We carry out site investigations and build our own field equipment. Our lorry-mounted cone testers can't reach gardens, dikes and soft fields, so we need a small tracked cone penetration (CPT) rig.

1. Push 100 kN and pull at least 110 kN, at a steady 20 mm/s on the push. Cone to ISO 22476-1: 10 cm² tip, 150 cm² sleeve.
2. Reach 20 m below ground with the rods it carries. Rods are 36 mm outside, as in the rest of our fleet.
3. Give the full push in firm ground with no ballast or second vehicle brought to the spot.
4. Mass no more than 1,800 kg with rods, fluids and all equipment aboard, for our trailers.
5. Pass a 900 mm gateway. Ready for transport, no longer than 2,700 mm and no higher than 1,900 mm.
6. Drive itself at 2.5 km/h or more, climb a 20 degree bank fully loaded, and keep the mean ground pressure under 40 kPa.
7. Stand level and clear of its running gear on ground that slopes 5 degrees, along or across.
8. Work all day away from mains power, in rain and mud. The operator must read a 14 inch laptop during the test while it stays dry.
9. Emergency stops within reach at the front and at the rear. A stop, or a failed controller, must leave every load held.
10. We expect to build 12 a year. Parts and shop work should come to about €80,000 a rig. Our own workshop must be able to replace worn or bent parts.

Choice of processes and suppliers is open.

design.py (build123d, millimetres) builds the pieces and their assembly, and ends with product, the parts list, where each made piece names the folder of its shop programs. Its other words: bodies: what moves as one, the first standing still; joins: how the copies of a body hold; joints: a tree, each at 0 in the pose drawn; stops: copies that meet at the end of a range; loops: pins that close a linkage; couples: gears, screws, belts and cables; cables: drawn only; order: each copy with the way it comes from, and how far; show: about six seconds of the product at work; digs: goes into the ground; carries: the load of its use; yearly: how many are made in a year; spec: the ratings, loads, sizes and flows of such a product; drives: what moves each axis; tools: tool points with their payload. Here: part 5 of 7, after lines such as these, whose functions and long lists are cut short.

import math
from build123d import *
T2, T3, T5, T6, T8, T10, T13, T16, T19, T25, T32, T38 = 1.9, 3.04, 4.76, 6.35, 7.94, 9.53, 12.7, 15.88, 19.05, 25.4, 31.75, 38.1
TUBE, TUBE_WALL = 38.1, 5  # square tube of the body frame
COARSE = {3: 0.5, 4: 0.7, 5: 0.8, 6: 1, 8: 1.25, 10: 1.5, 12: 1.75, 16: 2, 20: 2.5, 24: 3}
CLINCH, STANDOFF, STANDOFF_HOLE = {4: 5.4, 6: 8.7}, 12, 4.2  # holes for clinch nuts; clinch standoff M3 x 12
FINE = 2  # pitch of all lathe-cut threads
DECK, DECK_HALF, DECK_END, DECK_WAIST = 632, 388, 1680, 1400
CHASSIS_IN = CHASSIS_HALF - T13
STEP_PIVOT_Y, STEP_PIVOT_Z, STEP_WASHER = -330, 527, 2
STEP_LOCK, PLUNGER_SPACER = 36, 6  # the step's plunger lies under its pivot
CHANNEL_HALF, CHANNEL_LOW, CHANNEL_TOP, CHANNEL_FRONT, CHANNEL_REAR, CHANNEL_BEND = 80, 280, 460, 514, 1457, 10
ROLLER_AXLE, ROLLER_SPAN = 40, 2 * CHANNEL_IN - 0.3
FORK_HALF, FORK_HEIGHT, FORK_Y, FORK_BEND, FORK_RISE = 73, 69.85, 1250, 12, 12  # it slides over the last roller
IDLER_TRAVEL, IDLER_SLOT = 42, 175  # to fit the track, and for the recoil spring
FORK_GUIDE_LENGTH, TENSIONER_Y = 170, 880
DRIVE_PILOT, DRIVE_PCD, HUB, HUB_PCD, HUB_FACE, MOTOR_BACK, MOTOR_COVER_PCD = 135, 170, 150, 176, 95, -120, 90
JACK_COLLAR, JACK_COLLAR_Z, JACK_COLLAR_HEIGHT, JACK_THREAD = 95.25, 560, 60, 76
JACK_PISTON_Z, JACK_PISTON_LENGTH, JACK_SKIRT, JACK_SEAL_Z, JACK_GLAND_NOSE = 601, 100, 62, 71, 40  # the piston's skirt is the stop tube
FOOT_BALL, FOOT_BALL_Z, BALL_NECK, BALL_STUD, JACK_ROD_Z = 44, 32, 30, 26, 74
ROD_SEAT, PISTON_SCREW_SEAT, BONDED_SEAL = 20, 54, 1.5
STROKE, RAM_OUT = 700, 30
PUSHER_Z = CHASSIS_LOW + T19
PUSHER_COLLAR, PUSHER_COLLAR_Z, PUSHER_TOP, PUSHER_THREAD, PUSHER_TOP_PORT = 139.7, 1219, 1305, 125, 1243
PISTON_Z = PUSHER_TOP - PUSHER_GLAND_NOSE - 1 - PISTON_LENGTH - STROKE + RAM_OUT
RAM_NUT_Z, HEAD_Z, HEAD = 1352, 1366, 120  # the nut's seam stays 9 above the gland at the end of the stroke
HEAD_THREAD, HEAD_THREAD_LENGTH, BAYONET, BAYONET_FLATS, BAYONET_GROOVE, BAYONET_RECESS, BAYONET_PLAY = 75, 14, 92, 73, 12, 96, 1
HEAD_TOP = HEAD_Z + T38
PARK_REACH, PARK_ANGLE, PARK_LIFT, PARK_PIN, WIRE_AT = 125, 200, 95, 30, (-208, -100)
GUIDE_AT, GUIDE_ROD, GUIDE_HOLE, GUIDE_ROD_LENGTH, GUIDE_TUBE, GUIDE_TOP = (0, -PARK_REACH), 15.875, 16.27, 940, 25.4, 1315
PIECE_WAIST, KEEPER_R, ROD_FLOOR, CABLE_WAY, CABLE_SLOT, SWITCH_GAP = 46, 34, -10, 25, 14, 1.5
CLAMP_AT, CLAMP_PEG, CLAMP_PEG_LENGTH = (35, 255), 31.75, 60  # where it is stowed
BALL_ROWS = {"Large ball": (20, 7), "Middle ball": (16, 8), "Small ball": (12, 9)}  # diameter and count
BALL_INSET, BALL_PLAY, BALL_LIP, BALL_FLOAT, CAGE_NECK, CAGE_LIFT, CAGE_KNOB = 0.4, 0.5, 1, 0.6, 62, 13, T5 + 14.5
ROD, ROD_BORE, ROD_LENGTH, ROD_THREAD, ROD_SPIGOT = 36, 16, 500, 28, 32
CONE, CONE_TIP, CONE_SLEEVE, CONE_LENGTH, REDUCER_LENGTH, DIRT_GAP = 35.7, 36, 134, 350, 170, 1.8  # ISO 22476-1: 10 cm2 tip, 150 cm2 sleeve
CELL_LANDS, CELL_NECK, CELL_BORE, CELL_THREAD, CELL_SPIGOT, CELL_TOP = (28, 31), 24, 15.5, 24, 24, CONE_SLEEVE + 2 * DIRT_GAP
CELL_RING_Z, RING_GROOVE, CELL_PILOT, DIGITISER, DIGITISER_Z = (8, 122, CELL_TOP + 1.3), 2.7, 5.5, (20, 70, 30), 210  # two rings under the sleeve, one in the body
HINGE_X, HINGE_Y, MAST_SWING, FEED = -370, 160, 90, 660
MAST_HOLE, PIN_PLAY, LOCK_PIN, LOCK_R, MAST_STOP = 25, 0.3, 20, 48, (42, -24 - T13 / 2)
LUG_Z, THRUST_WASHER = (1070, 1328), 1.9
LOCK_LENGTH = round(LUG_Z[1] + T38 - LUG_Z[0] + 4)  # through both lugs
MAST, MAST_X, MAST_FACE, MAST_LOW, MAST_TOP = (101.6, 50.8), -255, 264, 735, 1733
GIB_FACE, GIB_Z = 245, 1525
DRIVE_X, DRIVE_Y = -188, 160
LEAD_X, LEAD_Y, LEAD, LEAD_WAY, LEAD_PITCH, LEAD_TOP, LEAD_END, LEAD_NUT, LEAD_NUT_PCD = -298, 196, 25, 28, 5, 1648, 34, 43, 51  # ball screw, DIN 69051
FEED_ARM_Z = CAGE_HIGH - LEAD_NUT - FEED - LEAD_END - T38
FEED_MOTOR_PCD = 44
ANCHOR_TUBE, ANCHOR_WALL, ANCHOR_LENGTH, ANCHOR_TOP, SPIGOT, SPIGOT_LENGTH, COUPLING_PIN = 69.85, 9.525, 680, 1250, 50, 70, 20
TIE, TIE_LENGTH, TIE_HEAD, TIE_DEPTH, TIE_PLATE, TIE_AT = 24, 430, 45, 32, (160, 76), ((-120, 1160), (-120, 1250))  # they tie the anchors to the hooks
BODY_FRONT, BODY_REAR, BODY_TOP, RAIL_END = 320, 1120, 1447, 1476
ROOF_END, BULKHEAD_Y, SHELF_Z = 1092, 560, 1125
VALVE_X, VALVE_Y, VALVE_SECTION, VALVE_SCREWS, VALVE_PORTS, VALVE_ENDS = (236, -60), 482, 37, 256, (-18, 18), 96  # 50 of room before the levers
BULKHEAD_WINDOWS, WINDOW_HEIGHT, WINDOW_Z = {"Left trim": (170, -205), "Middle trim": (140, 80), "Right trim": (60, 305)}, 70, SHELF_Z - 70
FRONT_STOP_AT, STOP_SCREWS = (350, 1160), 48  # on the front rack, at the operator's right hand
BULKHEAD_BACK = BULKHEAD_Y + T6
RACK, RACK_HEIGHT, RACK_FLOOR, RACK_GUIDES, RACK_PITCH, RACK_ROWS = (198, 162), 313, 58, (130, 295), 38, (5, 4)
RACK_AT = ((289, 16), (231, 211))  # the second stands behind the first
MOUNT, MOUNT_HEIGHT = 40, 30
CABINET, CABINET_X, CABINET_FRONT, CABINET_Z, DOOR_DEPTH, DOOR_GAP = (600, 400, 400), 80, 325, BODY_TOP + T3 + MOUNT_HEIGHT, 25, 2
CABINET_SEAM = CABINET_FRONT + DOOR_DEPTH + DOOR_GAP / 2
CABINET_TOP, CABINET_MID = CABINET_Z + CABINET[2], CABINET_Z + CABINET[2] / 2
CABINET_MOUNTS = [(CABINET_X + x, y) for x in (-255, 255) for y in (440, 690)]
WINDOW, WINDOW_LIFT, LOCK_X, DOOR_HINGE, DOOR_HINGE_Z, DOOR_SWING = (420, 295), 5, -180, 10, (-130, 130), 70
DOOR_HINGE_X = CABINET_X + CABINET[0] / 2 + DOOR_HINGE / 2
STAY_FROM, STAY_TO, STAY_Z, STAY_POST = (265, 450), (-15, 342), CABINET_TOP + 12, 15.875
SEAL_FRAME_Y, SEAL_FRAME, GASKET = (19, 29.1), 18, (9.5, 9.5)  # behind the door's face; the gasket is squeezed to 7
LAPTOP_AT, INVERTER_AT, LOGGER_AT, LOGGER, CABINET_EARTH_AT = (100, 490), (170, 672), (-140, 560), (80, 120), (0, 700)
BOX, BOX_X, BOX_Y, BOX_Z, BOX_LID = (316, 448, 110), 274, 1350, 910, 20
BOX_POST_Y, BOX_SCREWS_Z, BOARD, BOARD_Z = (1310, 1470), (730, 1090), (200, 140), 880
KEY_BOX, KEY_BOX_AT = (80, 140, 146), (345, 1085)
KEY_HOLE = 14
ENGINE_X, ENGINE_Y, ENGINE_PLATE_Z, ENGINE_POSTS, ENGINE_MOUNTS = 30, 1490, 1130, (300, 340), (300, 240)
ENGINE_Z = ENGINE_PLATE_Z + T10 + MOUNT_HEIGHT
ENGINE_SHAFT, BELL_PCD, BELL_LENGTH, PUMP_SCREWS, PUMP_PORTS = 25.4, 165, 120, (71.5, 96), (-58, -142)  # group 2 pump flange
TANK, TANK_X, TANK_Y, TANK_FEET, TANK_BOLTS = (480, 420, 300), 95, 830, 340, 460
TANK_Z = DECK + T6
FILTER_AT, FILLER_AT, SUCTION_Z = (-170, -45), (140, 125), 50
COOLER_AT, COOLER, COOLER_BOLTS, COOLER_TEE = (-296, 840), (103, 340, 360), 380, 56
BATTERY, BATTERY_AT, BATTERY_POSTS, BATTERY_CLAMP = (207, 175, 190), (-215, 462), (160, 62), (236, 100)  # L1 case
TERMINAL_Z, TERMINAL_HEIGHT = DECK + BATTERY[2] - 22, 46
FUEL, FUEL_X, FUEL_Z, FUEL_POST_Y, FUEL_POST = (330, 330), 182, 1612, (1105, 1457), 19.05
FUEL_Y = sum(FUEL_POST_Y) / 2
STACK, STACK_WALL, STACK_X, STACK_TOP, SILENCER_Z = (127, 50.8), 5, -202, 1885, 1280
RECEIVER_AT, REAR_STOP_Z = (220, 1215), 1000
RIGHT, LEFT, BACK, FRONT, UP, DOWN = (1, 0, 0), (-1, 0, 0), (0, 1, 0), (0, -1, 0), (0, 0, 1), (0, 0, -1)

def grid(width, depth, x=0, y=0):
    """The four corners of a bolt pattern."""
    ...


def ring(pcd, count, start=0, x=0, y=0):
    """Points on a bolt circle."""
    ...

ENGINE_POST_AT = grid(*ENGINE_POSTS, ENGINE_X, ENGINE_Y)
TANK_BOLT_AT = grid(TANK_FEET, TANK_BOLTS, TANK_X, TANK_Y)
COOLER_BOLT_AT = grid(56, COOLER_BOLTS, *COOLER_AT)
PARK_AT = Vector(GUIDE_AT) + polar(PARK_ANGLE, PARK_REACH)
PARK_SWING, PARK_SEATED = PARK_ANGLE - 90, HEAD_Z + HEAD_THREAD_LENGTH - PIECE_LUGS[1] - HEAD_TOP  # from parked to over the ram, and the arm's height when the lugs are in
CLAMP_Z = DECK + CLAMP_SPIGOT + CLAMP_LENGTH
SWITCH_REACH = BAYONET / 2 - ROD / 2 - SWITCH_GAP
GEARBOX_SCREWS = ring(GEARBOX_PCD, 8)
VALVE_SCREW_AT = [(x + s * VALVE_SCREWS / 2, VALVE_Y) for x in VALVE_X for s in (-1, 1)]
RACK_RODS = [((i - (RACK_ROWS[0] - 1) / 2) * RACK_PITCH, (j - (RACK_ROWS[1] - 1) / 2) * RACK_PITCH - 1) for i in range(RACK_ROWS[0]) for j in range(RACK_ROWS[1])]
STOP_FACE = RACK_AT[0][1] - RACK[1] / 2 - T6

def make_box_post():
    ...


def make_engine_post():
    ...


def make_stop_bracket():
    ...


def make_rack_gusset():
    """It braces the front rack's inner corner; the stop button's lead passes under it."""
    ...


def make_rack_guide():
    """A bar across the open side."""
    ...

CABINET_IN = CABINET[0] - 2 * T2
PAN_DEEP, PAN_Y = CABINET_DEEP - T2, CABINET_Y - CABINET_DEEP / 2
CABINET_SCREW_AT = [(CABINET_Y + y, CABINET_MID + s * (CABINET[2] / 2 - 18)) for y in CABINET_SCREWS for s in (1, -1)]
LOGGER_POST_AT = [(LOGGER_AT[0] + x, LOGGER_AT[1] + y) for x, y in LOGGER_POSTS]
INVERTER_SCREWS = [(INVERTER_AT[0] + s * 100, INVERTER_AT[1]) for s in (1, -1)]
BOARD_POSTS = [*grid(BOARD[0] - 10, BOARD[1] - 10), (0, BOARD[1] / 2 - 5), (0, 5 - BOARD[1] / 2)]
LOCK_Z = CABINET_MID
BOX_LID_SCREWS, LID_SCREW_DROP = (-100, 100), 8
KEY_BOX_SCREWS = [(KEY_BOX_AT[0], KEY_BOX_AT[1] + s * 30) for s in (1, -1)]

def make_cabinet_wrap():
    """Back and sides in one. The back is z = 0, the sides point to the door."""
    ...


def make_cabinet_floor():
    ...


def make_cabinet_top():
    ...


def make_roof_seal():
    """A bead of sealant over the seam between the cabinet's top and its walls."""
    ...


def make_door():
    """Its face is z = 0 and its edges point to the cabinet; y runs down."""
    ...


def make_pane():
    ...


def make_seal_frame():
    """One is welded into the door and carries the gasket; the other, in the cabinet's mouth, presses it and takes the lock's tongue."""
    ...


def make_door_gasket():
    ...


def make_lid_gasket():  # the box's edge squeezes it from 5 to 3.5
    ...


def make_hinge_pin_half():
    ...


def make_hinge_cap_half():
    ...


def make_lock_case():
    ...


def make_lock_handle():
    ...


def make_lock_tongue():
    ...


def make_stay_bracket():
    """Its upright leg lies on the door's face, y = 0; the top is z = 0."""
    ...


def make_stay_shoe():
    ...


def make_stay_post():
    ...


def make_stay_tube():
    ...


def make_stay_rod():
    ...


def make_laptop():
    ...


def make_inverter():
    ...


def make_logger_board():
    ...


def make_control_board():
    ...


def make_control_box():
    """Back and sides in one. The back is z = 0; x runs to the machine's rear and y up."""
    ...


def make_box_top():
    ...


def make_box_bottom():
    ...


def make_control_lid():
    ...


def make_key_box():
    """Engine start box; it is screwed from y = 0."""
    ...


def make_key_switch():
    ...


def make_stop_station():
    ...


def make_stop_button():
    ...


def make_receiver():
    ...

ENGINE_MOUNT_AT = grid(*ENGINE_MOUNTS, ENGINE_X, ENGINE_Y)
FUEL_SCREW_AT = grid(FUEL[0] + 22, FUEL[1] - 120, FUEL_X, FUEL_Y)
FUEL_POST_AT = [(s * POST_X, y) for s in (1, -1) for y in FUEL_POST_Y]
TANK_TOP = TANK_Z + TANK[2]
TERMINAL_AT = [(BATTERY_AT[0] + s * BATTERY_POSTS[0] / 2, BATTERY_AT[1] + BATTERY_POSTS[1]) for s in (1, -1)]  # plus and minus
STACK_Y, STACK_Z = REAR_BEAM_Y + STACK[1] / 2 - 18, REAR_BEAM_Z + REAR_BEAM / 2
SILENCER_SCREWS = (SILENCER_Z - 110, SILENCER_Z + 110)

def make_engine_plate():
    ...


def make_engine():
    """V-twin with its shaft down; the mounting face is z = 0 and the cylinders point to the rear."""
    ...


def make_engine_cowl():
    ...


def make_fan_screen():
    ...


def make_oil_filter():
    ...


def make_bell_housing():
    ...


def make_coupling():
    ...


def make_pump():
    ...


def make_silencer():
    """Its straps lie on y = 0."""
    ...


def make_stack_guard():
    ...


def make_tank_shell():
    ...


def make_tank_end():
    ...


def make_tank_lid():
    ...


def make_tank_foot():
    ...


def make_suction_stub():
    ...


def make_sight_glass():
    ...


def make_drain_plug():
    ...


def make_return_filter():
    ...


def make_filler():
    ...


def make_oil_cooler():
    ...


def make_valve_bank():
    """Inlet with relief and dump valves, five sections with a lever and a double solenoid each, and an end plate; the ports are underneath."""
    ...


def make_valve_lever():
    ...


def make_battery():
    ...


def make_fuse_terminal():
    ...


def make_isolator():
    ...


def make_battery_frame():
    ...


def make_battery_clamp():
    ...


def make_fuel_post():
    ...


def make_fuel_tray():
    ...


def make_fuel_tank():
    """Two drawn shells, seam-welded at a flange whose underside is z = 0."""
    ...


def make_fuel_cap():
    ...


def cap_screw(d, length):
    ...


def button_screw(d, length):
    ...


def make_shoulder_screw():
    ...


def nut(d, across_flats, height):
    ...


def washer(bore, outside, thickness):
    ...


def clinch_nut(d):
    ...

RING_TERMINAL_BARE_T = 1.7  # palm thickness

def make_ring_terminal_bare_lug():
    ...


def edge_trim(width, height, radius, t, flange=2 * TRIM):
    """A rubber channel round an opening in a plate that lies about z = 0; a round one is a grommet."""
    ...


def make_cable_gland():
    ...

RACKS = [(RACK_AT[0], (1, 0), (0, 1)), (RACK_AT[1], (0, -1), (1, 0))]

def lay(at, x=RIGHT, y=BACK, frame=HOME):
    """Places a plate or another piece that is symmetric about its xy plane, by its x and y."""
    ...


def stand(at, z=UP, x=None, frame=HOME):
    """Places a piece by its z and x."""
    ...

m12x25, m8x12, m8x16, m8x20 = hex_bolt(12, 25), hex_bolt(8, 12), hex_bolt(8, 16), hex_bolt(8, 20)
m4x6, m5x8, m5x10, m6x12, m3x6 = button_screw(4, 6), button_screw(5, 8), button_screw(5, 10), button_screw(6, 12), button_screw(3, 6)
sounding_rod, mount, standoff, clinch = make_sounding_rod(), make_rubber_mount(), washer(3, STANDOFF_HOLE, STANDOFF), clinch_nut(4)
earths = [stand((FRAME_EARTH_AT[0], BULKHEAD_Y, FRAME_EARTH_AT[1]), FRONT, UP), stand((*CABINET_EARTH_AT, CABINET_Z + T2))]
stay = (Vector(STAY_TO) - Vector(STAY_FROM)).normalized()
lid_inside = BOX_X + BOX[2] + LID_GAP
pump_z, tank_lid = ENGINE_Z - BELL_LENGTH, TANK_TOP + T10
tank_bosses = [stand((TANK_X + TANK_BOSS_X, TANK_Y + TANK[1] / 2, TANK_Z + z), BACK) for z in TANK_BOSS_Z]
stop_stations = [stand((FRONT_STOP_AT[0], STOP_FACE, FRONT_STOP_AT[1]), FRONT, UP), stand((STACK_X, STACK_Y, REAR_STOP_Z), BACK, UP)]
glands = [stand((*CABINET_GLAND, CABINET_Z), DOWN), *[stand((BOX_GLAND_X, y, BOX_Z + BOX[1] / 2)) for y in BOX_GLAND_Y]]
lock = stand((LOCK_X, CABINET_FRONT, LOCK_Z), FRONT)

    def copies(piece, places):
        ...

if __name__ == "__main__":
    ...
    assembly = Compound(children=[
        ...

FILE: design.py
        *copies(make_rack_guide(), [lay((0, (RACK[1] - T5) / 2, DECK + z), RIGHT, UP, f) for f in RACKS for z in RACK_GUIDES]),  # Rack guide
        lay((RACK_AT[0][0] - RACK[0] / 2, RACK_AT[0][1] - RACK[1] / 2 + 2 * T3 + T6 / 2, DECK), RIGHT, UP) * make_rack_gusset(),  # Rack gusset-1
        lay((0, STOP_FACE + T6 / 2, 0), RIGHT, UP) * make_stop_bracket(),  # Stop bracket-1
        *copies(make_valve_bank(), [stand((x, VALVE_Y, SHELF_Z)) for x in VALVE_X]),  # Valve bank
        *copies(make_valve_lever(), [stand((x + k * VALVE_SECTION, VALVE_Y - 66, SHELF_Z + 66)) for x in VALVE_X for k in range(-2, 3)]),  # Valve lever
        *copies(m8x20, [stand((x, y, SHELF_Z + 10)) for x, y in VALVE_SCREW_AT]),  # Valve bolt
        *copies(make_stop_station(), stop_stations),  # Stop station
        *copies(make_stop_button(), [place * Pos(0, 0, 54) for place in stop_stations]),  # Stop button
        *copies(cap_screw(4, 10), [place * Pos(s * STOP_SCREWS / 2, 0, 6) for place in stop_stations for s in (1, -1)]),  # Stop screw
        stand((RECEIVER_AT[0], BULKHEAD_BACK, RECEIVER_AT[1]), BACK, LEFT) * make_receiver(),  # Receiver-1
        *copies(m5x10, [stand((RECEIVER_AT[0] + s * 62, BULKHEAD_BACK + 4, RECEIVER_AT[1]), BACK) for s in (1, -1)]),  # Receiver screw
        stand((*BATTERY_AT, DECK)) * make_battery(),  # Battery-1
        lay((*BATTERY_AT, DECK + T10 / 2)) * make_battery_frame(),  # Battery frame-1
        *copies(make_battery_clamp(), [lay((BATTERY_AT[0] + s * BATTERY_CLAMP[0] / 2, BATTERY_AT[1], DECK + T10 + T3 / 2), (s, 0, 0)) for s in (-1, 1)]),  # Battery clamp
        *copies(m8x12, [stand((x, y, DECK + T10 + T3)) for x, y in grid(*BATTERY_CLAMP, *BATTERY_AT)]),  # Battery bolt
        stand((*TERMINAL_AT[0], TERMINAL_Z)) * make_fuse_terminal(),  # Fuse terminal-1
        stand((*TERMINAL_AT[1], TERMINAL_Z)) * make_isolator(),  # Isolator-1
        *copies(make_ring_terminal_bare_lug(), earths),  # Earth tag
        *copies(button_screw(6, 8), [place * Pos(0, 0, RING_TERMINAL_BARE_T) for place in earths]),  # Earth screw

        stand((TANK_X, TANK_Y, TANK_Z)) * make_tank_shell(),  # Tank shell-1
        *copies(make_tank_end(), [lay((TANK_X + s * (TANK[0] + T3) / 2, TANK_Y, TANK_Z), BACK, UP) for s in (1, -1)]),  # Tank end
        lay((TANK_X, TANK_Y, TANK_TOP + T10 / 2)) * make_tank_lid(),  # Tank lid-1
        *copies(make_tank_foot(), [lay((TANK_X + s * TANK_FEET / 2, TANK_Y, DECK + T6 / 2)) for s in (1, -1)]),  # Tank foot
        stand((ENGINE_X, TANK_Y + TANK[1] / 2, TANK_Z + SUCTION_Z), BACK) * make_suction_stub(),  # Suction stub-1
        *copies(washer(20, 32, 12), tank_bosses),  # Weld boss
        tank_bosses[0] * Pos(0, 0, 12) * make_drain_plug(),  # Drain plug-1
        tank_bosses[1] * Pos(0, 0, 12) * make_sight_glass(),  # Sight glass-1
        *copies(m8x16, [stand((x, y, TANK_Z)) for x, y in TANK_BOLT_AT]),  # Tank bolt
        stand((TANK_X + FILTER_AT[0], TANK_Y + FILTER_AT[1], tank_lid)) * make_return_filter(),  # Return filter-1
        *copies(m8x20, [stand((x, y, tank_lid + 10)) for x, y in ring(90, 2, 0, TANK_X + FILTER_AT[0], TANK_Y + FILTER_AT[1])]),  # Filter bolt
        stand((TANK_X + FILLER_AT[0], TANK_Y + FILLER_AT[1], tank_lid)) * make_filler(),  # Filler-1
        *copies(m5x8, [stand((x, y, tank_lid + 2)) for x, y in ring(72, 3, 0, TANK_X + FILLER_AT[0], TANK_Y + FILLER_AT[1])]),  # Filler screw
        stand((*COOLER_AT, DECK)) * make_oil_cooler(),  # Oil cooler-1
        *copies(m8x12, [stand((x, y, DECK + 4)) for x, y in COOLER_BOLT_AT]),  # Cooler bolt
        *copies(make_engine_post(), [stand((x, y, DECK)) for x, y in ENGINE_POST_AT]),  # Engine post
        lay((ENGINE_X, ENGINE_Y, ENGINE_PLATE_Z + T10 / 2)) * make_engine_plate(),  # Engine plate-1
        *copies(mount, [stand((x, y, ENGINE_PLATE_Z + T10)) for x, y in ENGINE_MOUNT_AT]),  # Engine mount
        *copies(m8x20, [stand((x, y, z), out) for z, out in ((ENGINE_PLATE_Z, DOWN), (ENGINE_Z + 12, UP)) for x, y in ENGINE_MOUNT_AT]),  # Engine bolt
        stand((ENGINE_X, ENGINE_Y, ENGINE_Z)) * make_engine(),  # Engine-1
        stand((ENGINE_X, ENGINE_Y, ENGINE_Z + 190)) * make_engine_cowl(),  # Engine cowl-1
        stand((ENGINE_X, ENGINE_Y, ENGINE_Z + 270)) * make_fan_screen(),  # Fan screen-1
        stand((ENGINE_X + 135, ENGINE_Y + 10, ENGINE_Z + 142), RIGHT) * make_oil_filter(),  # Oil filter-1
        stand((ENGINE_X, ENGINE_Y, ENGINE_Z)) * make_coupling(),  # Coupling-1
        stand((ENGINE_X, ENGINE_Y, ENGINE_Z)) * make_bell_housing(),  # Bell housing-1
        *copies(cap_screw(8, 25), [stand((x, y, ENGINE_Z - 12), DOWN) for x, y in ring(BELL_PCD, 4, 0, ENGINE_X, ENGINE_Y)]),  # Bell screw
        stand((ENGINE_X, ENGINE_Y, pump_z)) * make_pump(),  # Pump-1
        *copies(cap_screw(8, 30), [stand((x, y, pump_z - 18), DOWN) for x, y in grid(*PUMP_SCREWS, ENGINE_X, ENGINE_Y)]),  # Pump screw
        stand((STACK_X, STACK_Y, STACK_Z), UP, LEFT) * make_stack_guard(),  # Stack guard-1
        stand((STACK_X, STACK_Y - STACK_WALL, SILENCER_Z)) * make_silencer(),  # Silencer-1
        *copies(m8x16, [stand((STACK_X, STACK_Y, z), BACK) for z in SILENCER_SCREWS]),  # Silencer bolt
        *copies(make_fuel_post(), [stand((x, y, BODY_TOP)) for x, y in FUEL_POST_AT]),  # Fuel post
        lay((0, 0, FUEL_Z - T6 / 2)) * make_fuel_tray(),  # Fuel tray-1
        *copies(m8x16, [stand((x, y, FUEL_Z)) for x, y in FUEL_POST_AT]),  # Tray bolt
        stand((FUEL_X, FUEL_Y, FUEL_Z)) * make_fuel_tank(),  # Fuel tank-1
        stand((FUEL_X + 100, FUEL_Y + 100, FUEL_Z + 55)) * make_fuel_cap(),  # Fuel cap-1
        *copies(button_screw(6, 10), [stand((x, y, FUEL_Z + 3)) for x, y in FUEL_SCREW_AT]),  # Fuel screw

        *copies(make_box_post(), [stand((BOX_X - TUBE / 2, y, DECK)) for y in BOX_POST_Y]),  # Box post
        stand((BOX_X, BOX_Y, BOX_Z), RIGHT) * make_control_box(),  # Control box-1
        lay((BOX_X, BOX_Y, BOX_Z + (BOX[1] - T2) / 2), BACK, RIGHT) * make_box_top(),  # Box top-1
        lay((BOX_X, BOX_Y, BOX_Z - (BOX[1] - T2) / 2), BACK, RIGHT) * make_box_bottom(),  # Box bottom-1
        *copies(m5x8, [stand((BOX_X + T2, y, z), RIGHT) for y in BOX_POST_Y for z in BOX_SCREWS_Z]),  # Box screw
        *copies(standoff, [stand((BOX_X, BOX_Y + y, BOARD_Z + z), RIGHT) for y, z in BOARD_POSTS]),  # Control standoff
        stand((BOX_X + STANDOFF, BOX_Y, BOARD_Z), RIGHT) * make_control_board(),  # Control board-1
        *copies(m3x6, [stand((BOX_X + STANDOFF + 1.6, BOX_Y + y, BOARD_Z + z), RIGHT) for y, z in BOARD_POSTS]),  # Control board screw
        stand((lid_inside + T2, BOX_Y, BOX_Z), LEFT) * make_control_lid(),  # Control lid-1
        stand((lid_inside, BOX_Y, BOX_Z), LEFT) * make_lid_gasket(),  # Lid gasket-1
        *copies(clinch, [stand((BOX_X + BOX[2] - LID_SCREW_DROP, BOX_Y + y, BOX_Z + s * (BOX[1] / 2 - T2)), (0, 0, -s)) for s in (1, -1) for y in BOX_LID_SCREWS]),  # Lid nut
        *copies(m4x6, [stand((BOX_X + BOX[2] - LID_SCREW_DROP, BOX_Y + y, BOX_Z + s * (BOX[1] / 2 + T2 + 0.2)), (0, 0, s)) for s in (1, -1) for y in BOX_LID_SCREWS]),  # Lid screw
        lay((KEY_BOX_AT[0], BOX_Y + (BOX[0] - T2) / 2, KEY_BOX_AT[1]), RIGHT, UP) * edge_trim(KEY_HOLE, KEY_HOLE, KEY_HOLE / 2, T2, 1.5),  # Key grommet-1
        stand((KEY_BOX_AT[0], BOX_Y + BOX[0] / 2, KEY_BOX_AT[1])) * make_key_box(),  # Key box-1

        stand((KEY_BOX_AT[0] + KEY_BOX[0] / 2 + 4, BOX_Y + BOX[0] / 2 + 55, KEY_BOX_AT[1] + 30), RIGHT) * make_key_switch(),  # Key switch-1
        *copies(m5x10, [stand((x, BOX_Y + BOX[0] / 2 - T2, z), FRONT) for x, z in KEY_BOX_SCREWS]),  # Key box screw
        *copies(make_cable_gland(), glands),  # Cable gland
        *copies(nut(32, 40, 6), [place * Pos(0, 0, -T2 - 6) for place in glands]),  # Gland nut

        *copies(mount, [stand((x, y, BODY_TOP + T3)) for x, y in CABINET_MOUNTS]),  # Cabinet mount
        *copies(m8x12, [stand((x, y, z), out) for z, out in ((BODY_TOP, DOWN), (CABINET_Z + T2, UP)) for x, y in CABINET_MOUNTS]),  # Cabinet bolt
        stand((CABINET_X, PAN_Y, CABINET_Z)) * make_cabinet_floor(),  # Cabinet floor-1
        stand((CABINET_X, CABINET_FRONT + CABINET[1], CABINET_MID), FRONT) * make_cabinet_wrap(),  # Cabinet wrap-1
        stand((CABINET_X, PAN_Y, CABINET_TOP), DOWN, LEFT) * make_cabinet_top(),  # Cabinet top-1
        stand((CABINET_X, PAN_Y, CABINET_TOP)) * make_roof_seal(),  # Roof seal-1
        *copies(m4x6, [stand((CABINET_X + s * CABINET[0] / 2, y, z), (s, 0, 0)) for s in (1, -1) for y, z in CABINET_SCREW_AT]),  # Cabinet screw
        *copies(clinch, [stand((CABINET_X + s * (CABINET_IN / 2 - T2), y, z), (-s, 0, 0)) for s in (1, -1) for y, z in CABINET_SCREW_AT]),  # Cabinet nut
        *copies(make_seal_frame(), [lay((CABINET_X, CABINET_FRONT + y + T3 / 2, CABINET_MID), RIGHT, UP) for y in SEAL_FRAME_Y]),  # Seal frame
        stand((*STAY_FROM, CABINET_TOP)) * make_stay_post(),  # Stay post-1
        *copies(make_hinge_pin_half(), [stand((DOOR_HINGE_X, CABINET_SEAM, CABINET_MID + z)) for z in DOOR_HINGE_Z]),  # Hinge pin half
        *copies(make_hinge_cap_half(), [stand((DOOR_HINGE_X, CABINET_SEAM, CABINET_MID + z)) for z in DOOR_HINGE_Z]),  # Hinge cap half
        stand((CABINET_X, CABINET_FRONT, CABINET_MID), BACK) * make_door(),  # Door-1
        stand((CABINET_X, CABINET_FRONT + T2, CABINET_MID + WINDOW_LIFT), BACK) * make_pane(),  # Pane-1
        stand((CABINET_X, CABINET_FRONT + SEAL_FRAME_Y[0] + T3, CABINET_MID), BACK) * make_door_gasket(),  # Door gasket-1
        lock * make_lock_case(),  # Lock case-1
        lock * Pos(0, 0, -T2 - 4) * nut(19, 22, 4),  # Lock nut-1
        lock * make_lock_handle(),  # Lock handle-1
        lock * Pos(0, 0, -35) * make_lock_tongue(),  # Lock tongue-1
        lock * Pos(0, 0, -35) * Rot(180, 0, 0) * m5x8,  # Lock screw-1
        stand((STAY_TO[0], CABINET_FRONT, STAY_Z)) * make_stay_bracket(),  # Stay bracket-1
        lay((STAY_TO[0], CABINET_FRONT + 1.5 * T3, STAY_Z + 12), RIGHT, UP) * make_stay_shoe(),  # Stay shoe-1
        stand((*STAY_TO, STAY_Z - T3), DOWN) * nut(6, 10, 5),  # Stay nut-1
        *copies(clinch, [stand((STAY_TO[0] + s * 18, CABINET_FRONT + T2, CABINET_TOP - 22), BACK) for s in (1, -1)]),  # Bracket nut
        *copies(button_screw(4, 8), [stand((STAY_TO[0] + s * 18, CABINET_FRONT - T3, CABINET_TOP - 22), FRONT) for s in (1, -1)]),  # Bracket screw
        stand((*STAY_FROM, STAY_Z), UP, stay) * make_stay_tube(),  # Stay tube-1
        stand((*STAY_TO, STAY_Z), UP, stay) * make_stay_rod(),  # Stay rod-1
        *copies(make_shoulder_screw(), [stand((*at, STAY_Z)) for at in (STAY_FROM, STAY_TO)]),  # Stay screw
        stand((*LAPTOP_AT, CABINET_Z + T2)) * make_laptop(),  # Laptop-1
        stand((*INVERTER_AT, CABINET_Z + T2)) * make_inverter(),  # Inverter-1
        *copies(m4x6, [stand((x, y, CABINET_Z + T2 + 2)) for x, y in INVERTER_SCREWS]),  # Inverter screw
        *copies(clinch, [stand((x, y, CABINET_Z), DOWN) for x, y in INVERTER_SCREWS]),  # Inverter nut
        stand((*CABINET_EARTH_AT, CABINET_Z), DOWN) * clinch_nut(6),  # Earth nut-1
        *copies(standoff, [stand((x, y, CABINET_Z)) for x, y in LOGGER_POST_AT]),  # Logger standoff
        stand((*LOGGER_AT, CABINET_Z + STANDOFF)) * make_logger_board(),  # Logger board-1
        *copies(m3x6, [stand((x, y, CABINET_Z + STANDOFF + 1.6)) for x, y in LOGGER_POST_AT]),  # Logger screw
    ])

# ================================================================ Product
WHITE, OLIVE, BLACK, GREY, BARE = "#f1f1ec paint", "#40391f paint", "black paint", "#8d9092 paint", "#6f6459 steel"
S355, S235, SHEET, TOUGH = "structural steel S355", "mild steel S235", "steel DC01", "alloy steel 42CrMo4"  # the 42CrMo4 is bought quenched and tempered
PIECES = {}


def listed(text):
    return [name.strip() for name in text.split(",")]


def made(material, finish, names, folder=None, **more):
    for name in listed(names):
        PIECES[name] = {"folder": folder or name.lower().replace(" ", "_"), "material": material, "finish": finish, **more}


def bought(title, names, finish=None, material=None, grams=None, **more):
    for name in listed(names):
        PIECES[name] = {"bought": title, **{k: v for k, v in (("finish", finish), ("material", material), ("grams", grams)) if v}, **more}


def thread(d, start, end, male=False, pitch=None):
    return {"male": male, "d": d, "pitch": pitch or COARSE.get(d, FINE), "from": list(start), "to": list(end)}


def axial(d, z0, z1, male=False, points=((0, 0),), pitch=None):
    return [thread(d, (x, y, z0), (x, y, z1), male, pitch) for x, y in points]


def of(k, text):
    """The copies of set k (from 0): "Roller*4" stands for four to a set, and "Roller-3" for itself."""
    names = []
    for item in listed(text):
        name, _, count = item.partition("*")
        count = int(count or 1)
        names += [name] if name.rpartition("-")[2].isdigit() else [f"{name}-{k * count + i + 1}" for i in range(count)]
    return names


def join(kind, first, others, k=0):
    return [[a, b, kind] for a in of(k, first) for b in of(k, others)]


def put(text, side=UP, k=0, travel=300, path=None):
    """One step for each item, all from the same side."""
    move = {"path": path} if path else {"from": list(side), "travel": travel}
    return [{"put": of(k, item) if item[0] != "@" else [item], **move} for item in listed(text)]


def together(text, side=UP, k=0, travel=300, path=None):
    return [{"put": of(k, text), **({"path": path} if path else {"from": list(side), "travel": travel})}]


def fitted(text, how, k=0):
    return [{"put": [name], "in_place": how} for name in of(k, text)]


def group(name, steps, side=None, **more):
    return [{"group": name, "steps": steps}] + (put(f"@{name}", side, **more) if side else [])


made(S355, WHITE, """Chassis side, Nose plate, Belly plate, Pusher seat, Front beam, Front lug, Mouth plate, Rear beam, Rear lug, Tow eye, Rear jack seat, Sleeve, Cross member,
     Apron bearer, Deck, Hook yoke, Step arm, Outrigger plate, Outrigger gusset, Jack seat, Stop strip, Jack barrel, Jack cap, Jack flange, Jack pad, Pusher foot, Pusher base,
     Pusher barrel, Band, Gauge plate, Guide tube, Guide web, Guide lug, Pusher pad, Mast lug, Mast arm, Mast web, Mast knuckle, Feed arm, Mast tube, Mast rail, Carriage back,
     Carriage base, Carriage top, Cage post, Cradle, Anchor post, Hook plate, Hook web, Hook knuckle, Engine plate, Anchor point, Side strip, Mouth block""")
made(S235, WHITE, """Step, Jack top pipe, Jack low pipe, Feed pipe, Front post, Rear post, Mid post, Top rail, Sill, Cross rail, Bulkhead, Valve shelf, Roof, Hose guard, Hose rail,
     Rack wall, Rack floor, Rack guide, Tank shell, Tank end, Tank lid, Tank foot, Suction stub, Engine post, Stack guard, Fuel post, Fuel tray, Box post, Seal frame, Stay post,
     Battery frame, Mast stop, Post tab, Stop bracket, Pad peg, Clamp peg, Socket tab, Rack gusset""")
made(SHEET, WHITE, "Side panel, Vent panel, Control box, Box top, Box bottom, Control lid, Cabinet floor, Cabinet wrap, Cabinet top, Door")
made(S355, WHITE, "Chassis lug", "widener_lug")
made(S355, OLIVE, "Track lug", "widener_lug")
made(S355, OLIVE, "Drive plate, Diaphragm, Arm web, Channel bridge, Track arm, Skid, Fork guide, Tensioner stop")
made(S235, OLIVE, "Left channel, Right channel, Motor guard, Motor cover, Hatch")
made(S235, BLACK, "Idler fork, Battery clamp")
made(S355, BLACK, "Idler hub, Idler disc")
made("wear steel 450 HB", BLACK, "Sprocket")
made("steel C45", "blackened steel", "Idler axle")
made("steel C45", "blackened steel", "Idler spacer", "bearing_spacer")
made(S355, "#b5aca0 steel", "Outrigger beam")
made(S355, WHITE, "Jack collar", threads=axial(JACK_THREAD, 0, 19))
made("cast iron", WHITE, "Jack gland", threads=axial(JACK_THREAD, 4, 20, True))
made("cast iron", "steel", "Jack piston")
made("steel C45", "chrome", "Jack rod", threads=axial(16, 0, 32) + axial(16, JACK_PISTON_Z + ROD_SEAT - JACK_ROD_Z, JACK_PISTON_Z + ROD_SEAT - JACK_ROD_Z - 32))
made("steel C45", "chrome", "Guide rod")
made(TOUGH, "zinc steel", "Jack ball", threads=axial(16, JACK_ROD_Z - FOOT_BALL_Z + 4, JACK_ROD_Z - FOOT_BALL_Z + BALL_STUD, True))
made(S355, "zinc steel", "Jack foot, Foot keeper, Wire arm, Locking plate, Park arm, Casing, Casing flange, Casing collar, Tie plate")
made(S355, "zinc steel", "Tie spigot", threads=axial(TIE, TIE_HEAD, TIE_HEAD - TIE_DEPTH - 2))
made(S355, "zinc steel", "Ram head", threads=axial(HEAD_THREAD, 0, HEAD_THREAD_LENGTH))
made(S355, WHITE, "Pusher collar", threads=axial(PUSHER_THREAD, PUSHER_TOP - PUSHER_COLLAR_Z, PUSHER_TOP - PUSHER_COLLAR_Z - 33))
made("cast iron", WHITE, "Pusher gland", threads=axial(PUSHER_THREAD, 4, 34, True))
made(S355, "chrome", "Centre tube, Centre nose, Pusher piston")
made(TOUGH, "chrome", "Ram tube")
made(S355, "chrome", "Ram nut", threads=axial(HEAD_THREAD, HEAD_Z - RAM_NUT_Z + 3, HEAD_Z - RAM_NUT_Z + HEAD_THREAD_LENGTH, True))
made(TOUGH, "zinc steel", "Clamp body, Pushing piece, Mast pin, Hook pin, Mast lock pin")
made(TOUGH, BARE, "Sounding rod", threads=axial(ROD_THREAD, -ROD_SPIGOT, -4, True) + axial(ROD_THREAD, ROD_LENGTH, ROD_LENGTH - 35))
made(TOUGH, BARE, "Short rod", threads=axial(ROD_THREAD, -ROD_SPIGOT, -4, True) + axial(ROD_THREAD, REDUCER_LENGTH, REDUCER_LENGTH - 35))
made(TOUGH, BARE, "Cone body", threads=axial(CELL_THREAD, CELL_PILOT + 1, CELL_SPIGOT + 2, pitch=FINE) + axial(ROD_THREAD, CONE_LENGTH - CONE_TIP - CELL_TOP, CONE_LENGTH - CONE_TIP - CELL_TOP - 35))
made(TOUGH, BARE, "Load cell", threads=axial(16, 0, 22) + axial(CELL_THREAD, CELL_TOP + CELL_PILOT + 3, CELL_TOP + CELL_SPIGOT, True, pitch=FINE))
made(TOUGH, BARE, "Cone tip", threads=axial(16, CONE_TIP + 4, CONE_TIP + 18, True))
made(TOUGH, BARE, "Friction sleeve")
made("rubber NBR", "black rubber", "Dirt wiper")
made("phosphor bronze", "bronze", "Gib, Thrust washer, Hook washer, Ball cage")
made(S355, GREY, "Anchor tube")
made(S355, "#2b2422 paint", "Extension tube, Long extension, Anchor collar, Tube socket")
made(TOUGH, "#2b2422 paint", "Extension spigot")
made("stainless steel 304", "stainless steel", "Stay bracket, Stay shoe")
made("acrylic", "#3a3d3c clear", "Pane")
made("FR4", "green", "Control board, Logger board")

# Bolts, studs and cap screws are class 10.9, set in medium threadlocker where they have no lock nut; the bearings are sealed (2RS).
for title, names in {
        "ISO4017 M6x12": "Hatch bolt", "ISO4017 M8x12": "Cooler bolt, Cabinet bolt, Battery bolt", "ISO4017 M8x16": "Tank bolt, Silencer bolt, Tray bolt, Guide bolt",
        "ISO4017 M8x20": "Engine bolt, Valve bolt, Filter bolt", "ISO4017 M10x35": "Drive bolt", "ISO4017 M10x50": "Cage bolt", "ISO4017 M12x25": "Tensioner bolt, Roller bolt",
        "ISO4017 M12x40": "Step bolt", "ISO4017 M16x45": "Pusher bolt", "ISO4017 M20x75": "Widener bolt", "ISO4017 M20x100": "Coupling bolt, Stowage bolt",
        "ISO4762 M4x10": "Stop screw", "ISO4762 M5x40": "Encoder screw", "ISO4762 M6x25": "Lead nut screw", "ISO4762 M6x35": "Jack valve screw", "ISO4762 M6x50": "Feed motor screw",
        "ISO4762 M6x60": "Pusher valve screw", "ISO4762 M8x16": "Locking screw", "ISO4762 M8x25": "Bell screw, Guide screw", "ISO4762 M8x30": "Gib screw, Pump screw", "ISO4762 M10x12": "Feed stop",
        "ISO4762 M10x25": "Jack screw", "ISO4762 M10x35": "Sprocket screw, Post screw, Gearbox screw",
        "ISO4762 M16x60": "Piston screw", "ISO10642 M10x25": "Idler screw", "ISO4026 M8x20": "Head screw", "ROD M24x430": "Tie stud", "ISO4032 M24": "Tie nut",
        "ISO7380 M3x6": "Control board screw, Logger screw", "ISO7380 M4x6": "Lid screw, Cabinet screw, Inverter screw", "ISO7380 M4x8": "Bracket screw",
        "ISO7380 M5x8": "Panel screw, Box screw, Filler screw, Lock screw", "ISO7380 M5x10": "Key box screw, Receiver screw", "ISO7380 M6x8": "Earth screw", "ISO7380 M6x10": "Fuel screw",
        "ISO7380 M6x12": "Motor cover screw, Foot screw", "ISO7040 M12": "Step nut", "ISO7040 M20": "Coupling nut, Widener nut", "ISO7089 M16": "Pusher washer",
        "CLINCH M4": "Lid nut, Cabinet nut, Bracket nut, Inverter nut", "CLINCH M6": "Earth nut", "STANDOFF M3x12": "Control standoff, Logger standoff",
        **{f"BALL {d}": name for name, (d, _) in BALL_ROWS.items()}, "BEARING 6205": "Idler inner ring, Idler outer ring"}.items():
    bought(title, names)
bought("rubber track 230 x 48 x 64, steel cords and forged links", "Rubber track", "#242222 rubber", "rubber", 62000)
TRAVEL_DRIVE = "travel drive: axial piston motor 10 cm3, planetary gearbox 36:1, spring brake, 1000 N m at 210 bar"
bought(TRAVEL_DRIVE, "Travel drive case", OLIVE, "cast iron", 17000,
       threads=axial(10, -CHANNEL_HALF, 18 - CHANNEL_HALF, points=ring(DRIVE_PCD, 8, 22.5)) + axial(6, MOTOR_BACK, MOTOR_BACK + 12, points=ring(MOTOR_COVER_PCD, 3, 180)))
bought(TRAVEL_DRIVE, "Travel drive hub", OLIVE, "cast iron", 13000, threads=axial(10, -T19 / 2, -T19 / 2 - 20, points=ring(HUB_PCD, 10)))
ROLLER_UNIT = "track roller 140, oil-filled, with face seals and an axle tapped M12, 15 kN"
bought(ROLLER_UNIT, "Roller", BLACK, "steel", 6500)
bought(ROLLER_UNIT, "Roller axle", BLACK, "steel", 1900, threads=axial(12, ROLLER_SPAN / 2, ROLLER_SPAN / 2 - 24) + axial(12, -ROLLER_SPAN / 2, 24 - ROLLER_SPAN / 2))
bought("outrigger pad 500 x 300 x 50 with two hand grips, 150 kN", "Ground pad", "black plastic", "HDPE")
bought(f"track tensioner: grease cylinder with recoil spring, 9 kN, {IDLER_TRAVEL} stroke", "Tensioner", BLACK, "steel", 5200,
       threads=axial(12, 0, 22) + axial(12, FORK_Y - TENSIONER_Y, FORK_Y - TENSIONER_Y - 22))
WIDENER = "hydraulic cylinder 40/25 x 190, short build, eyes for 20 mm pins, 210 bar"
bought(WIDENER, "Widener barrel", BLACK, "steel", 2400)
bought(WIDENER, "Widener rod", "chrome", "steel, hard chromed", 1450)
PLUNGER = "spring index plunger M20 x 1.5, 12 mm pin, 12 mm stroke"
bought(PLUNGER, "Plunger case", "zinc steel", "steel", threads=axial(20, 0, -18, True, pitch=1.5))
bought(PLUNGER, "Plunger pin", "blackened steel", "steel")
bought("spacer ring 20.5 x 30 x 6", "Plunger spacer", "zinc steel", "steel")
bought("spring pin ISO8752 6 x 24", "Spring pin", "blackened steel", "spring steel")
bought("spring pin ISO8752 8 x 36", "Knuckle pin, Park pin, Keeper pin", "blackened steel", "spring steel")
bought("spring pin ISO8752 8 x 55", "Hook spring pin", "blackened steel", "spring steel")
bought("nylon friction washer 13 x 37 x 2", "Step washer", "white plastic", "PA6")
bought("wing screw M12 x 18, DIN 316", "Wing screw", WHITE, "steel", 85, threads=axial(12, 0, -18, True))
bought("shoulder screw 8 x 10, M6, ISO 7379", "Stay screw", "blackened steel", "steel", threads=axial(6, 0, -11, True))
bought("weld nut M6, stainless", "Stay nut", "stainless steel", "stainless steel 304", threads=axial(6, 0, 5))
bought("weld-on port elbow for 3/8 inch pipe, 315 bar", "Port elbow", WHITE, S235)
bought("double pilot check valve, 350 bar, with cutting-ring unions", "Jack valve", WHITE, "steel", 1400)
bought("load-holding and compensated flow valve, 350 bar, with flat-face couplings and an O-ring at its port", "Pusher valve", WHITE, "steel", 3300)
for name, title in (("Jack wiper", "rod wiper 50 x 58 x 5/8.5"), ("Jack rod seal", "hydraulic rod seal 50 x 60 x 8, u-cup, 400 bar"), ("Ram wiper", "rod wiper 82 x 90 x 5/8.5"),
                    ("Ram seal", "hydraulic rod seal 82 x 92 x 8, u-cup, 400 bar"), ("Centre seal", "hydraulic rod seal 72.5 x 82.5 x 8, double-acting, 400 bar"),
                    ("Ram scraper", "rod wiper 72.5 x 80.5 x 5/8.5"), ("Lower dirt seal", "cone dirt seal 27.5 x 35.7 x 2.2"), ("Upper dirt seal", "cone dirt seal 30.5 x 35.7 x 2.2"),
                    ("Jack piston seal", "compact piston seal 70 x 58 x 20 with wear rings"), ("Pusher piston seal", "compact piston seal 120 x 108 x 20 with wear rings")):
    bought(title, name, "blue rubber", "polyurethane rubber")
bought("bonded seal M16, 16.7 x 24 x 1.5, nitrile, 400 bar", "Bonded seal", "zinc steel", "steel")
bought("O-ring 65 x 3, NBR 90", "Jack O-ring", "black rubber", "rubber NBR")
bought("O-ring 115 x 3, NBR 90", "Pusher O-ring", "black rubber", "rubber NBR")
bought("O-ring 25 x 2, NBR 70", "Lower cone ring", "black rubber", "rubber NBR")
bought("O-ring 28 x 2, NBR 70", "Upper cone ring", "black rubber", "rubber NBR")
bought("O-ring 21 x 2, NBR 70", "Body ring", "black rubber", "rubber NBR")
bought("panel socket M12 A, 4 pins, front mount M16 x 1.5, IP67, 4 A", "Cone socket", "nickel", "brass", 21, threads=axial(16, 0, -15, True, pitch=1.5) + axial(12, 4, -5, pitch=1))
bought("moulded cable plug M12 A, 4 pins, straight, IP67, 4 A", "Cone plug", "black plastic", "PA6", 16, threads=axial(12, 0, -8.5, True, pitch=1))
bought("foil strain gauge, half bridge, 350 ohm, with sealing coat", "Strain gauge", "#b5722a plastic", "PET", 0.1)
bought("potted in-line digitiser for two strain gauge bridges, 12 V 0.04 A, RS-485, with a watertight plug", "Digitiser", "black plastic", "PA6", 45)
bought("pressure gauge 40 mm, 0 to 250 bar, back entry M10", "Gauge", "brass", "brass", 90, threads=axial(10, 0, -12, True))
bought("draw-wire encoder, 1 m, 5 V, 0.1 mm a count", "Depth encoder", "#1283c4 paint", "aluminium", 450)
bought("inductive proximity switch M12, 4 mm range, 12 V, PNP", "Proximity switch", "nickel", "brass", 30, threads=axial(12, 0, -SWITCH_REACH, True, pitch=1))
bought("ball knob 28 with M8 stud", "Ball knob, Cage knob", "black plastic", "bakelite", 22, threads=axial(8, 0, -10, True))
ANCHOR_DRIVE = "auger drive: orbital motor 32 cm3, planetary gearbox 36:1, 2500 N m at 175 bar"
bought(ANCHOR_DRIVE, "Anchor drive case", "#b9bcbd steel", "steel", 13500, threads=axial(10, 0, -18, points=GEARBOX_SCREWS))
bought(ANCHOR_DRIVE, "Anchor spindle", "steel", "steel", 2900)
FEED_MOTOR = "orbital motor 20 cm3 with thrust bearing, 11 N m at 45 bar, and a built-on relief valve for one direction, set to 9 bar"
bought(FEED_MOTOR, "Feed motor case", GREY, "cast iron", 2200, threads=axial(6, 0, -14, points=ring(FEED_MOTOR_PCD, 4, 45)))
bought(FEED_MOTOR, "Feed motor shaft", "steel", "steel", 120)
BALL_SCREW = "ball screw 25 x 5 with flanged nut and wipers, 16 kN dynamic, 40 kN static"
bought(BALL_SCREW, "Lead screw", "steel", "hardened shaft steel")
bought(BALL_SCREW, "Lead nut", "steel", "bearing steel 100Cr6")
bought("sectional screw flight 250 x 70, pitch 70, 16 thick", "Flight", GREY, S355)
VALVE_BANK = "sectional proportional valve, 5 spools, 40 L/min, relief 205 bar, port reliefs, pilot check valves in the widening's section, float position, levers and 12 V 1.2 A solenoids"
bought(VALVE_BANK, "Valve bank", "#c9cbc8 paint", "cast iron", 14000, threads=axial(8, 66, 54, points=[(k * VALVE_SECTION, -66) for k in range(-2, 3)]))
bought("valve hand lever M8 x 120", "Valve lever", "#4a4a46 steel", "steel", 60, threads=axial(8, 0, -10, True))
STOP = "emergency stop box, screwed from the front, mushroom head, 2 NC"
bought(STOP, "Stop station", "#e8a317 plastic", "PC", 150)
bought(STOP, "Stop button", "red plastic", "PC", 25)
bought("radio remote receiver, 12 V 0.2 A, serial output and two stop contacts", "Receiver", "#e8a317 plastic", "PC", 700)
bought("starter battery 12 V 50 Ah, L1 case", "Battery", "black plastic", "PP", 12500)
bought("battery post clamp with two cube fuses, 200 A and 30 A", "Fuse terminal", "red plastic", "PA6", 190)
bought("battery post clamp with isolator, 12 V 200 A", "Isolator", "black plastic", "PA6", 180)
bought("bare ring terminal 6 mm2, M6", "Earth tag", "tin", "copper, tinned", 2.1)
bought("drain plug M20 x 1.5 with captive seal", "Drain plug", "zinc steel", "steel", threads=axial(20, 0, -10, True, pitch=1.5))
bought("weld boss M20 x 1.5", "Weld boss", WHITE, S235, threads=axial(20, 0, 12, pitch=1.5))
bought("oil level sight glass M20 x 1.5", "Sight glass", "brass", "brass", 40, threads=axial(20, 0, -10, True, pitch=1.5))
bought("tank-top return filter, 10 um, 60 L/min", "Return filter", "aluminium", "aluminium", 1100)
bought("filler breather with strainer", "Filler", "chrome", "steel", 220)
bought("oil cooler 6 kW with bypass valve and 12 V 8 A fan", "Oil cooler", BLACK, "aluminium", 9500)
bought("rubber mount 40 x 30, two M8 tapped holes", "Engine mount, Cabinet mount", "black rubber", "rubber NR", 81, threads=axial(8, 0, 11) + axial(8, MOUNT_HEIGHT, MOUNT_HEIGHT - 11))
ENGINE = "V-twin petrol engine 627 cc, 17.2 kW at 3600 rpm, vertical shaft 25.4, 12 V starter and 20 A alternator"
bought(ENGINE, "Engine", "#8f918c aluminium", "aluminium", 32000, threads=axial(8, 0, 18, points=ring(BELL_PCD, 4)))
bought(ENGINE, "Engine cowl", "#8c1f28 paint", "steel", 2000)
bought(ENGINE, "Fan screen", BLACK, "steel", 700)
bought(ENGINE, "Oil filter", BLACK, "steel", 300)
bought("flexible jaw coupling, keyed bores 25.4 and 18", "Coupling", "aluminium", "aluminium", 650)
bought("bell housing, engine flange to pump group 2", "Bell housing", "aluminium", "aluminium", 1700, threads=axial(8, -BELL_LENGTH, 16 - BELL_LENGTH, points=grid(*PUMP_SCREWS)))
bought("tandem gear pump group 2, 2 x 6 cm3, 2 x 20 L/min at 210 bar", "Pump", BLACK, "aluminium", 5500)
bought("exhaust silencer with tail pipe", "Silencer", "#55524e steel", "steel", 4200, threads=[thread(8, (0, 0, z - SILENCER_Z), (0, -16, z - SILENCER_Z)) for z in SILENCER_SCREWS])
bought("steel fuel tank 11 L with cap and tap", "Fuel tank", "#cfd2cf paint", "steel", 3200)
bought("steel fuel tank 11 L with cap and tap", "Fuel cap", "#6b5548 plastic", "PA6", 60)
bought("engine start box with key switch and ignition relay, 12 V", "Key box", GREY, "steel", 800, threads=[thread(5, (0, 0, z - KEY_BOX_AT[1]), (0, 10, z - KEY_BOX_AT[1])) for _, z in KEY_BOX_SCREWS])
bought("engine start box with key switch and ignition relay, 12 V", "Key switch", "black plastic", "PA6", 40)
bought("rubber grommet for a 14 mm hole, 2 mm panel", "Key grommet", "black rubber", "rubber", flexible=True)
bought("rubber grommet for a 50 mm hole, 6 mm panel", "Loom grommet", "black rubber", "rubber", flexible=True)
bought("rubber grommet for a 70 mm hole, 13 mm panel", "Side grommet", "black rubber", "rubber", flexible=True)
bought("rubber edge trim, by the metre", "Deck trim, " + ", ".join(BULKHEAD_WINDOWS), "black rubber", "rubber", flexible=True)
bought("multi-cable gland M32 x 1.5", "Cable gland", "black plastic", "PA6", threads=axial(32, 0, -11, True, pitch=1.5))
bought("gland lock nut M32 x 1.5", "Gland nut", "black plastic", "PA6", threads=axial(32, 0, 6, pitch=1.5))
bought("weld-on lift-off hinge 10 x 40 with welding wings", "Hinge pin half, Hinge cap half", WHITE, S235)
bought("quarter-turn cam lock with wing handle", "Lock case", "chrome", "zinc", threads=axial(19, 0, -32, True, pitch=1))
bought("quarter-turn cam lock with wing handle", "Lock handle", "chrome", "zinc", threads=axial(5, -35, -25))
bought("cam lock nut M19 x 1", "Lock nut", "zinc steel", "steel", threads=axial(19, 0, 4, pitch=1))
bought("cam lock tongue 32, ramped", "Lock tongue", "zinc steel", "steel")
bought("telescopic friction stay 300 to 490", "Stay tube, Stay rod", "stainless steel", "stainless steel 304", 120)
bought("polyurethane seam sealant, white", "Roof seal", "white rubber", "polyurethane rubber")
bought("self-adhesive soft foam seal 9.5 x 9.5, by the metre", "Door gasket", "black foam", "foam")
bought("self-adhesive foam seal 10 x 5, by the metre", "Lid gasket", "black foam", "foam")
bought("rugged laptop 14 inch", "Laptop", "#2a2b2c plastic", "PC-ABS", 2600)
bought("inverter 12 V to 230 V, 300 W, with fuse, overload cut-out and earth terminal", "Inverter", "blue paint", "aluminium", 1300)

HANDS = ((0, "right", 1), (1, "left", -1))
JACK_NAMES = ("right jack", "left jack", "rear jack")
JACK_FIXED = """Jack barrel, Jack cap, Jack collar, Jack flange, Jack pad, Port elbow, Jack valve, Jack valve screw*2, Jack top pipe, Jack low pipe, Jack gland, Jack wiper,
                Jack rod seal, Jack O-ring, Jack screw*4"""
STRING = """Cone tip, Load cell, Strain gauge*4, Lower cone ring, Upper cone ring, Body ring, Lower dirt seal, Upper dirt seal, Friction sleeve, Cone body, Digitiser, Short rod,
            Sounding rod*2"""
CLAMP_BALLS = ", ".join(f"{name}*{count}" for name, (_, count) in BALL_ROWS.items())
STRING_TOP = CONE_LENGTH + REDUCER_LENGTH + 2 * ROD_LENGTH
STRING_PUSH = STRING_TOP - (HEAD_TOP + PARK_SEATED + ROD_FLOOR - RAM_OUT)  # what is left of the top rod's stroke
TOP_NUTS, FLOOR_NUTS = [[f"Cabinet nut-{n}" for n in range(first, 9, 2)] for first in (1, 2)]
RACKED_RODS = [f"Sounding rod-{3 + k}" for k in range(len(RACK_AT) * len(RACK_RODS))]

BODIES = {
    "chassis": of(0, "Deck"),
    "step": of(0, "Step, Step arm*2"),
    "step lock": of(0, "Plunger pin-3"),
    "ram": of(0, "Pusher piston, Pusher piston seal, Centre seal, Ram scraper, Ram tube, Ram nut, Ram head, Head screw*2, Wire arm, Park pin"),
    "park arm": of(0, "Park arm, Guide rod, Guide screw"),
    "pushing piece": of(0, "Pushing piece, Keeper pin, Ball knob, Proximity switch"),
    "string": of(0, STRING),
    "ball cage": of(0, f"Ball cage, Cage knob*2, {CLAMP_BALLS}"),
    "mast": of(0, "Mast arm*2, Mast web, Mast knuckle, Mast pin, Knuckle pin, Feed arm, Mast tube, Mast rail*2, Feed stop*4, Feed motor case, Feed motor screw*4"),
    "mast lock": of(0, "Mast lock pin, Ball knob-2"),
    "lead screw": of(0, "Feed motor shaft, Lead screw, Spring pin"),
    "carriage": of(0, """Carriage back, Carriage base, Carriage top, Gib*2, Gib screw*6, Cage post*4, Post screw*4, Cage bolt*4, Lead nut, Lead nut screw*6,
                         Anchor drive case, Gearbox screw*8"""),
    "anchor": of(0, "Anchor spindle, Anchor tube, Anchor point, Flight, Coupling bolt, Coupling nut"),
    "door": of(0, "Door, Pane, Seal frame, Door gasket, Hinge cap half*2, Lock case, Lock nut, Stay bracket, Stay shoe, Stay nut, Bracket nut*2, Bracket screw*2, Stay screw-2"),
    "door lock": of(0, "Lock handle, Lock tongue, Lock screw"),
    "stay tube": of(0, "Stay tube"),
    "stay rod": of(0, "Stay rod"),
}
JOINTS = [
    {"name": "pusher", "type": "slide", "on": "chassis", "moves": "ram", "at": [0, 0, PISTON_Z], "axis": UP, "range": [-RAM_OUT, STROKE - RAM_OUT]},
    # For each rod: the ram rises over it, and the pushing piece is lifted, swung onto the cable, dropped into the head and given a quarter turn.
    {"name": "park arm", "type": "turn-slide", "on": "ram", "moves": "park arm", "at": [*GUIDE_AT, HEAD_TOP], "axis": UP, "range": {"slide": [0, GUIDE_ROD_LENGTH], "turn": [-PARK_SWING, 0]},
     "after": {"pusher": 200, "park arm.slide": PARK_LIFT}, "comes_out": True, "holds_by": ["Park pin-1", "Park arm-1"]},
    {"name": "bayonet", "type": "hinge", "on": "park arm", "moves": "pushing piece", "at": list(PARK_AT + (0, 0, HEAD_TOP)), "axis": UP, "range": [0, 90],
     "after": {"pusher": 200, "park arm.turn": -PARK_SWING, "park arm.slide": PARK_SEATED}, "holds_by": "hand"},
    # The string stands on the ground, and goes down only as the pushing piece drives it.
    {"name": "string", "type": "slide", "on": "chassis", "moves": "string", "at": [0, 0, PUSHER_Z], "axis": DOWN, "range": [0, STRING_PUSH], "holds_by": "load"},
    {"name": "clamp release", "type": "turn-slide", "on": "chassis", "moves": "ball cage", "at": [*CLAMP_AT, CLAMP_Z], "axis": UP, "range": {"slide": [0, CAGE_LIFT], "turn": [0, 360]},
     "after": {"clamp release.slide": CAGE_LIFT}, "holds_by": "hand"},
    # The mast stands over the left hook. Each anchor is screwed down until its top is 70 above the ground, so that the rig can drive over it and set the second;
    # on its jacks between the two, the rig closes its hooks round the tie studs, and the nuts are run down on the plates.
    {"name": "mast", "type": "hinge", "on": "chassis", "moves": "mast", "at": [HINGE_X, HINGE_Y, LUG_Z[0]], "axis": DOWN, "range": [0, MAST_SWING], "after": {"mast lock": LOCK_LENGTH},
     "holds_by": ["Mast lock pin-1", "Mast lug-2"]},
    {"name": "mast lock", "type": "slide", "on": "mast", "moves": "mast lock", "at": [HINGE_X, HINGE_Y + LOCK_R, LUG_Z[1]], "axis": UP, "range": [0, LOCK_LENGTH], "loose": True},
    {"name": "anchor feed", "type": "slide", "on": "mast", "moves": "carriage", "at": [MAST_X, MAST_FACE, GIB_Z], "axis": DOWN, "range": [0, FEED],
     "after": {"mast": MAST_SWING, "left hook": 90}},
    {"name": "lead screw", "type": "hinge", "on": "mast", "moves": "lead screw", "at": [LEAD_X, LEAD_Y, FEED_ARM_Z], "axis": UP},
    {"name": "anchor", "type": "hinge", "on": "carriage", "moves": "anchor", "at": [DRIVE_X, DRIVE_Y, ANCHOR_TOP], "axis": DOWN},
    {"name": "step lock", "type": "slide", "on": "chassis", "moves": "step lock", "at": [-CHASSIS_IN, STEP_PIVOT_Y, STEP_PIVOT_Z - STEP_LOCK], "axis": RIGHT, "range": [0, 12],
     "holds_by": ["Plunger case-3", "Plunger pin-3"]},
    {"name": "step", "type": "hinge", "on": "chassis", "moves": "step", "at": [0, STEP_PIVOT_Y, STEP_PIVOT_Z], "axis": LEFT, "range": [0, 90], "after": {"step lock": 12},
     "holds_by": ["Plunger pin-3", "Step arm-2"]},
    {"name": "door lock", "type": "hinge", "on": "door", "moves": "door lock", "at": [LOCK_X, CABINET_FRONT, LOCK_Z], "axis": BACK, "range": [0, 90], "holds_by": ["Lock case-1", "Lock handle-1"]},
    # The door swings over the sounding axis: it is opened between soundings or with the top rod pushed home, and the laptop is read through its window.
    {"name": "door", "type": "hinge", "on": "chassis", "moves": "door", "at": [DOOR_HINGE_X, CABINET_SEAM, CABINET_MID], "axis": UP, "range": [0, DOOR_SWING],
     "after": {"door lock": 90, "mast": MAST_SWING, "pusher": -RAM_OUT, "string": STRING_PUSH}, "holds_by": ["Stay tube-1", "Stay rod-1"]},
    {"name": "stay swing", "type": "hinge", "on": "chassis", "moves": "stay tube", "at": [*STAY_FROM, STAY_Z], "axis": UP},
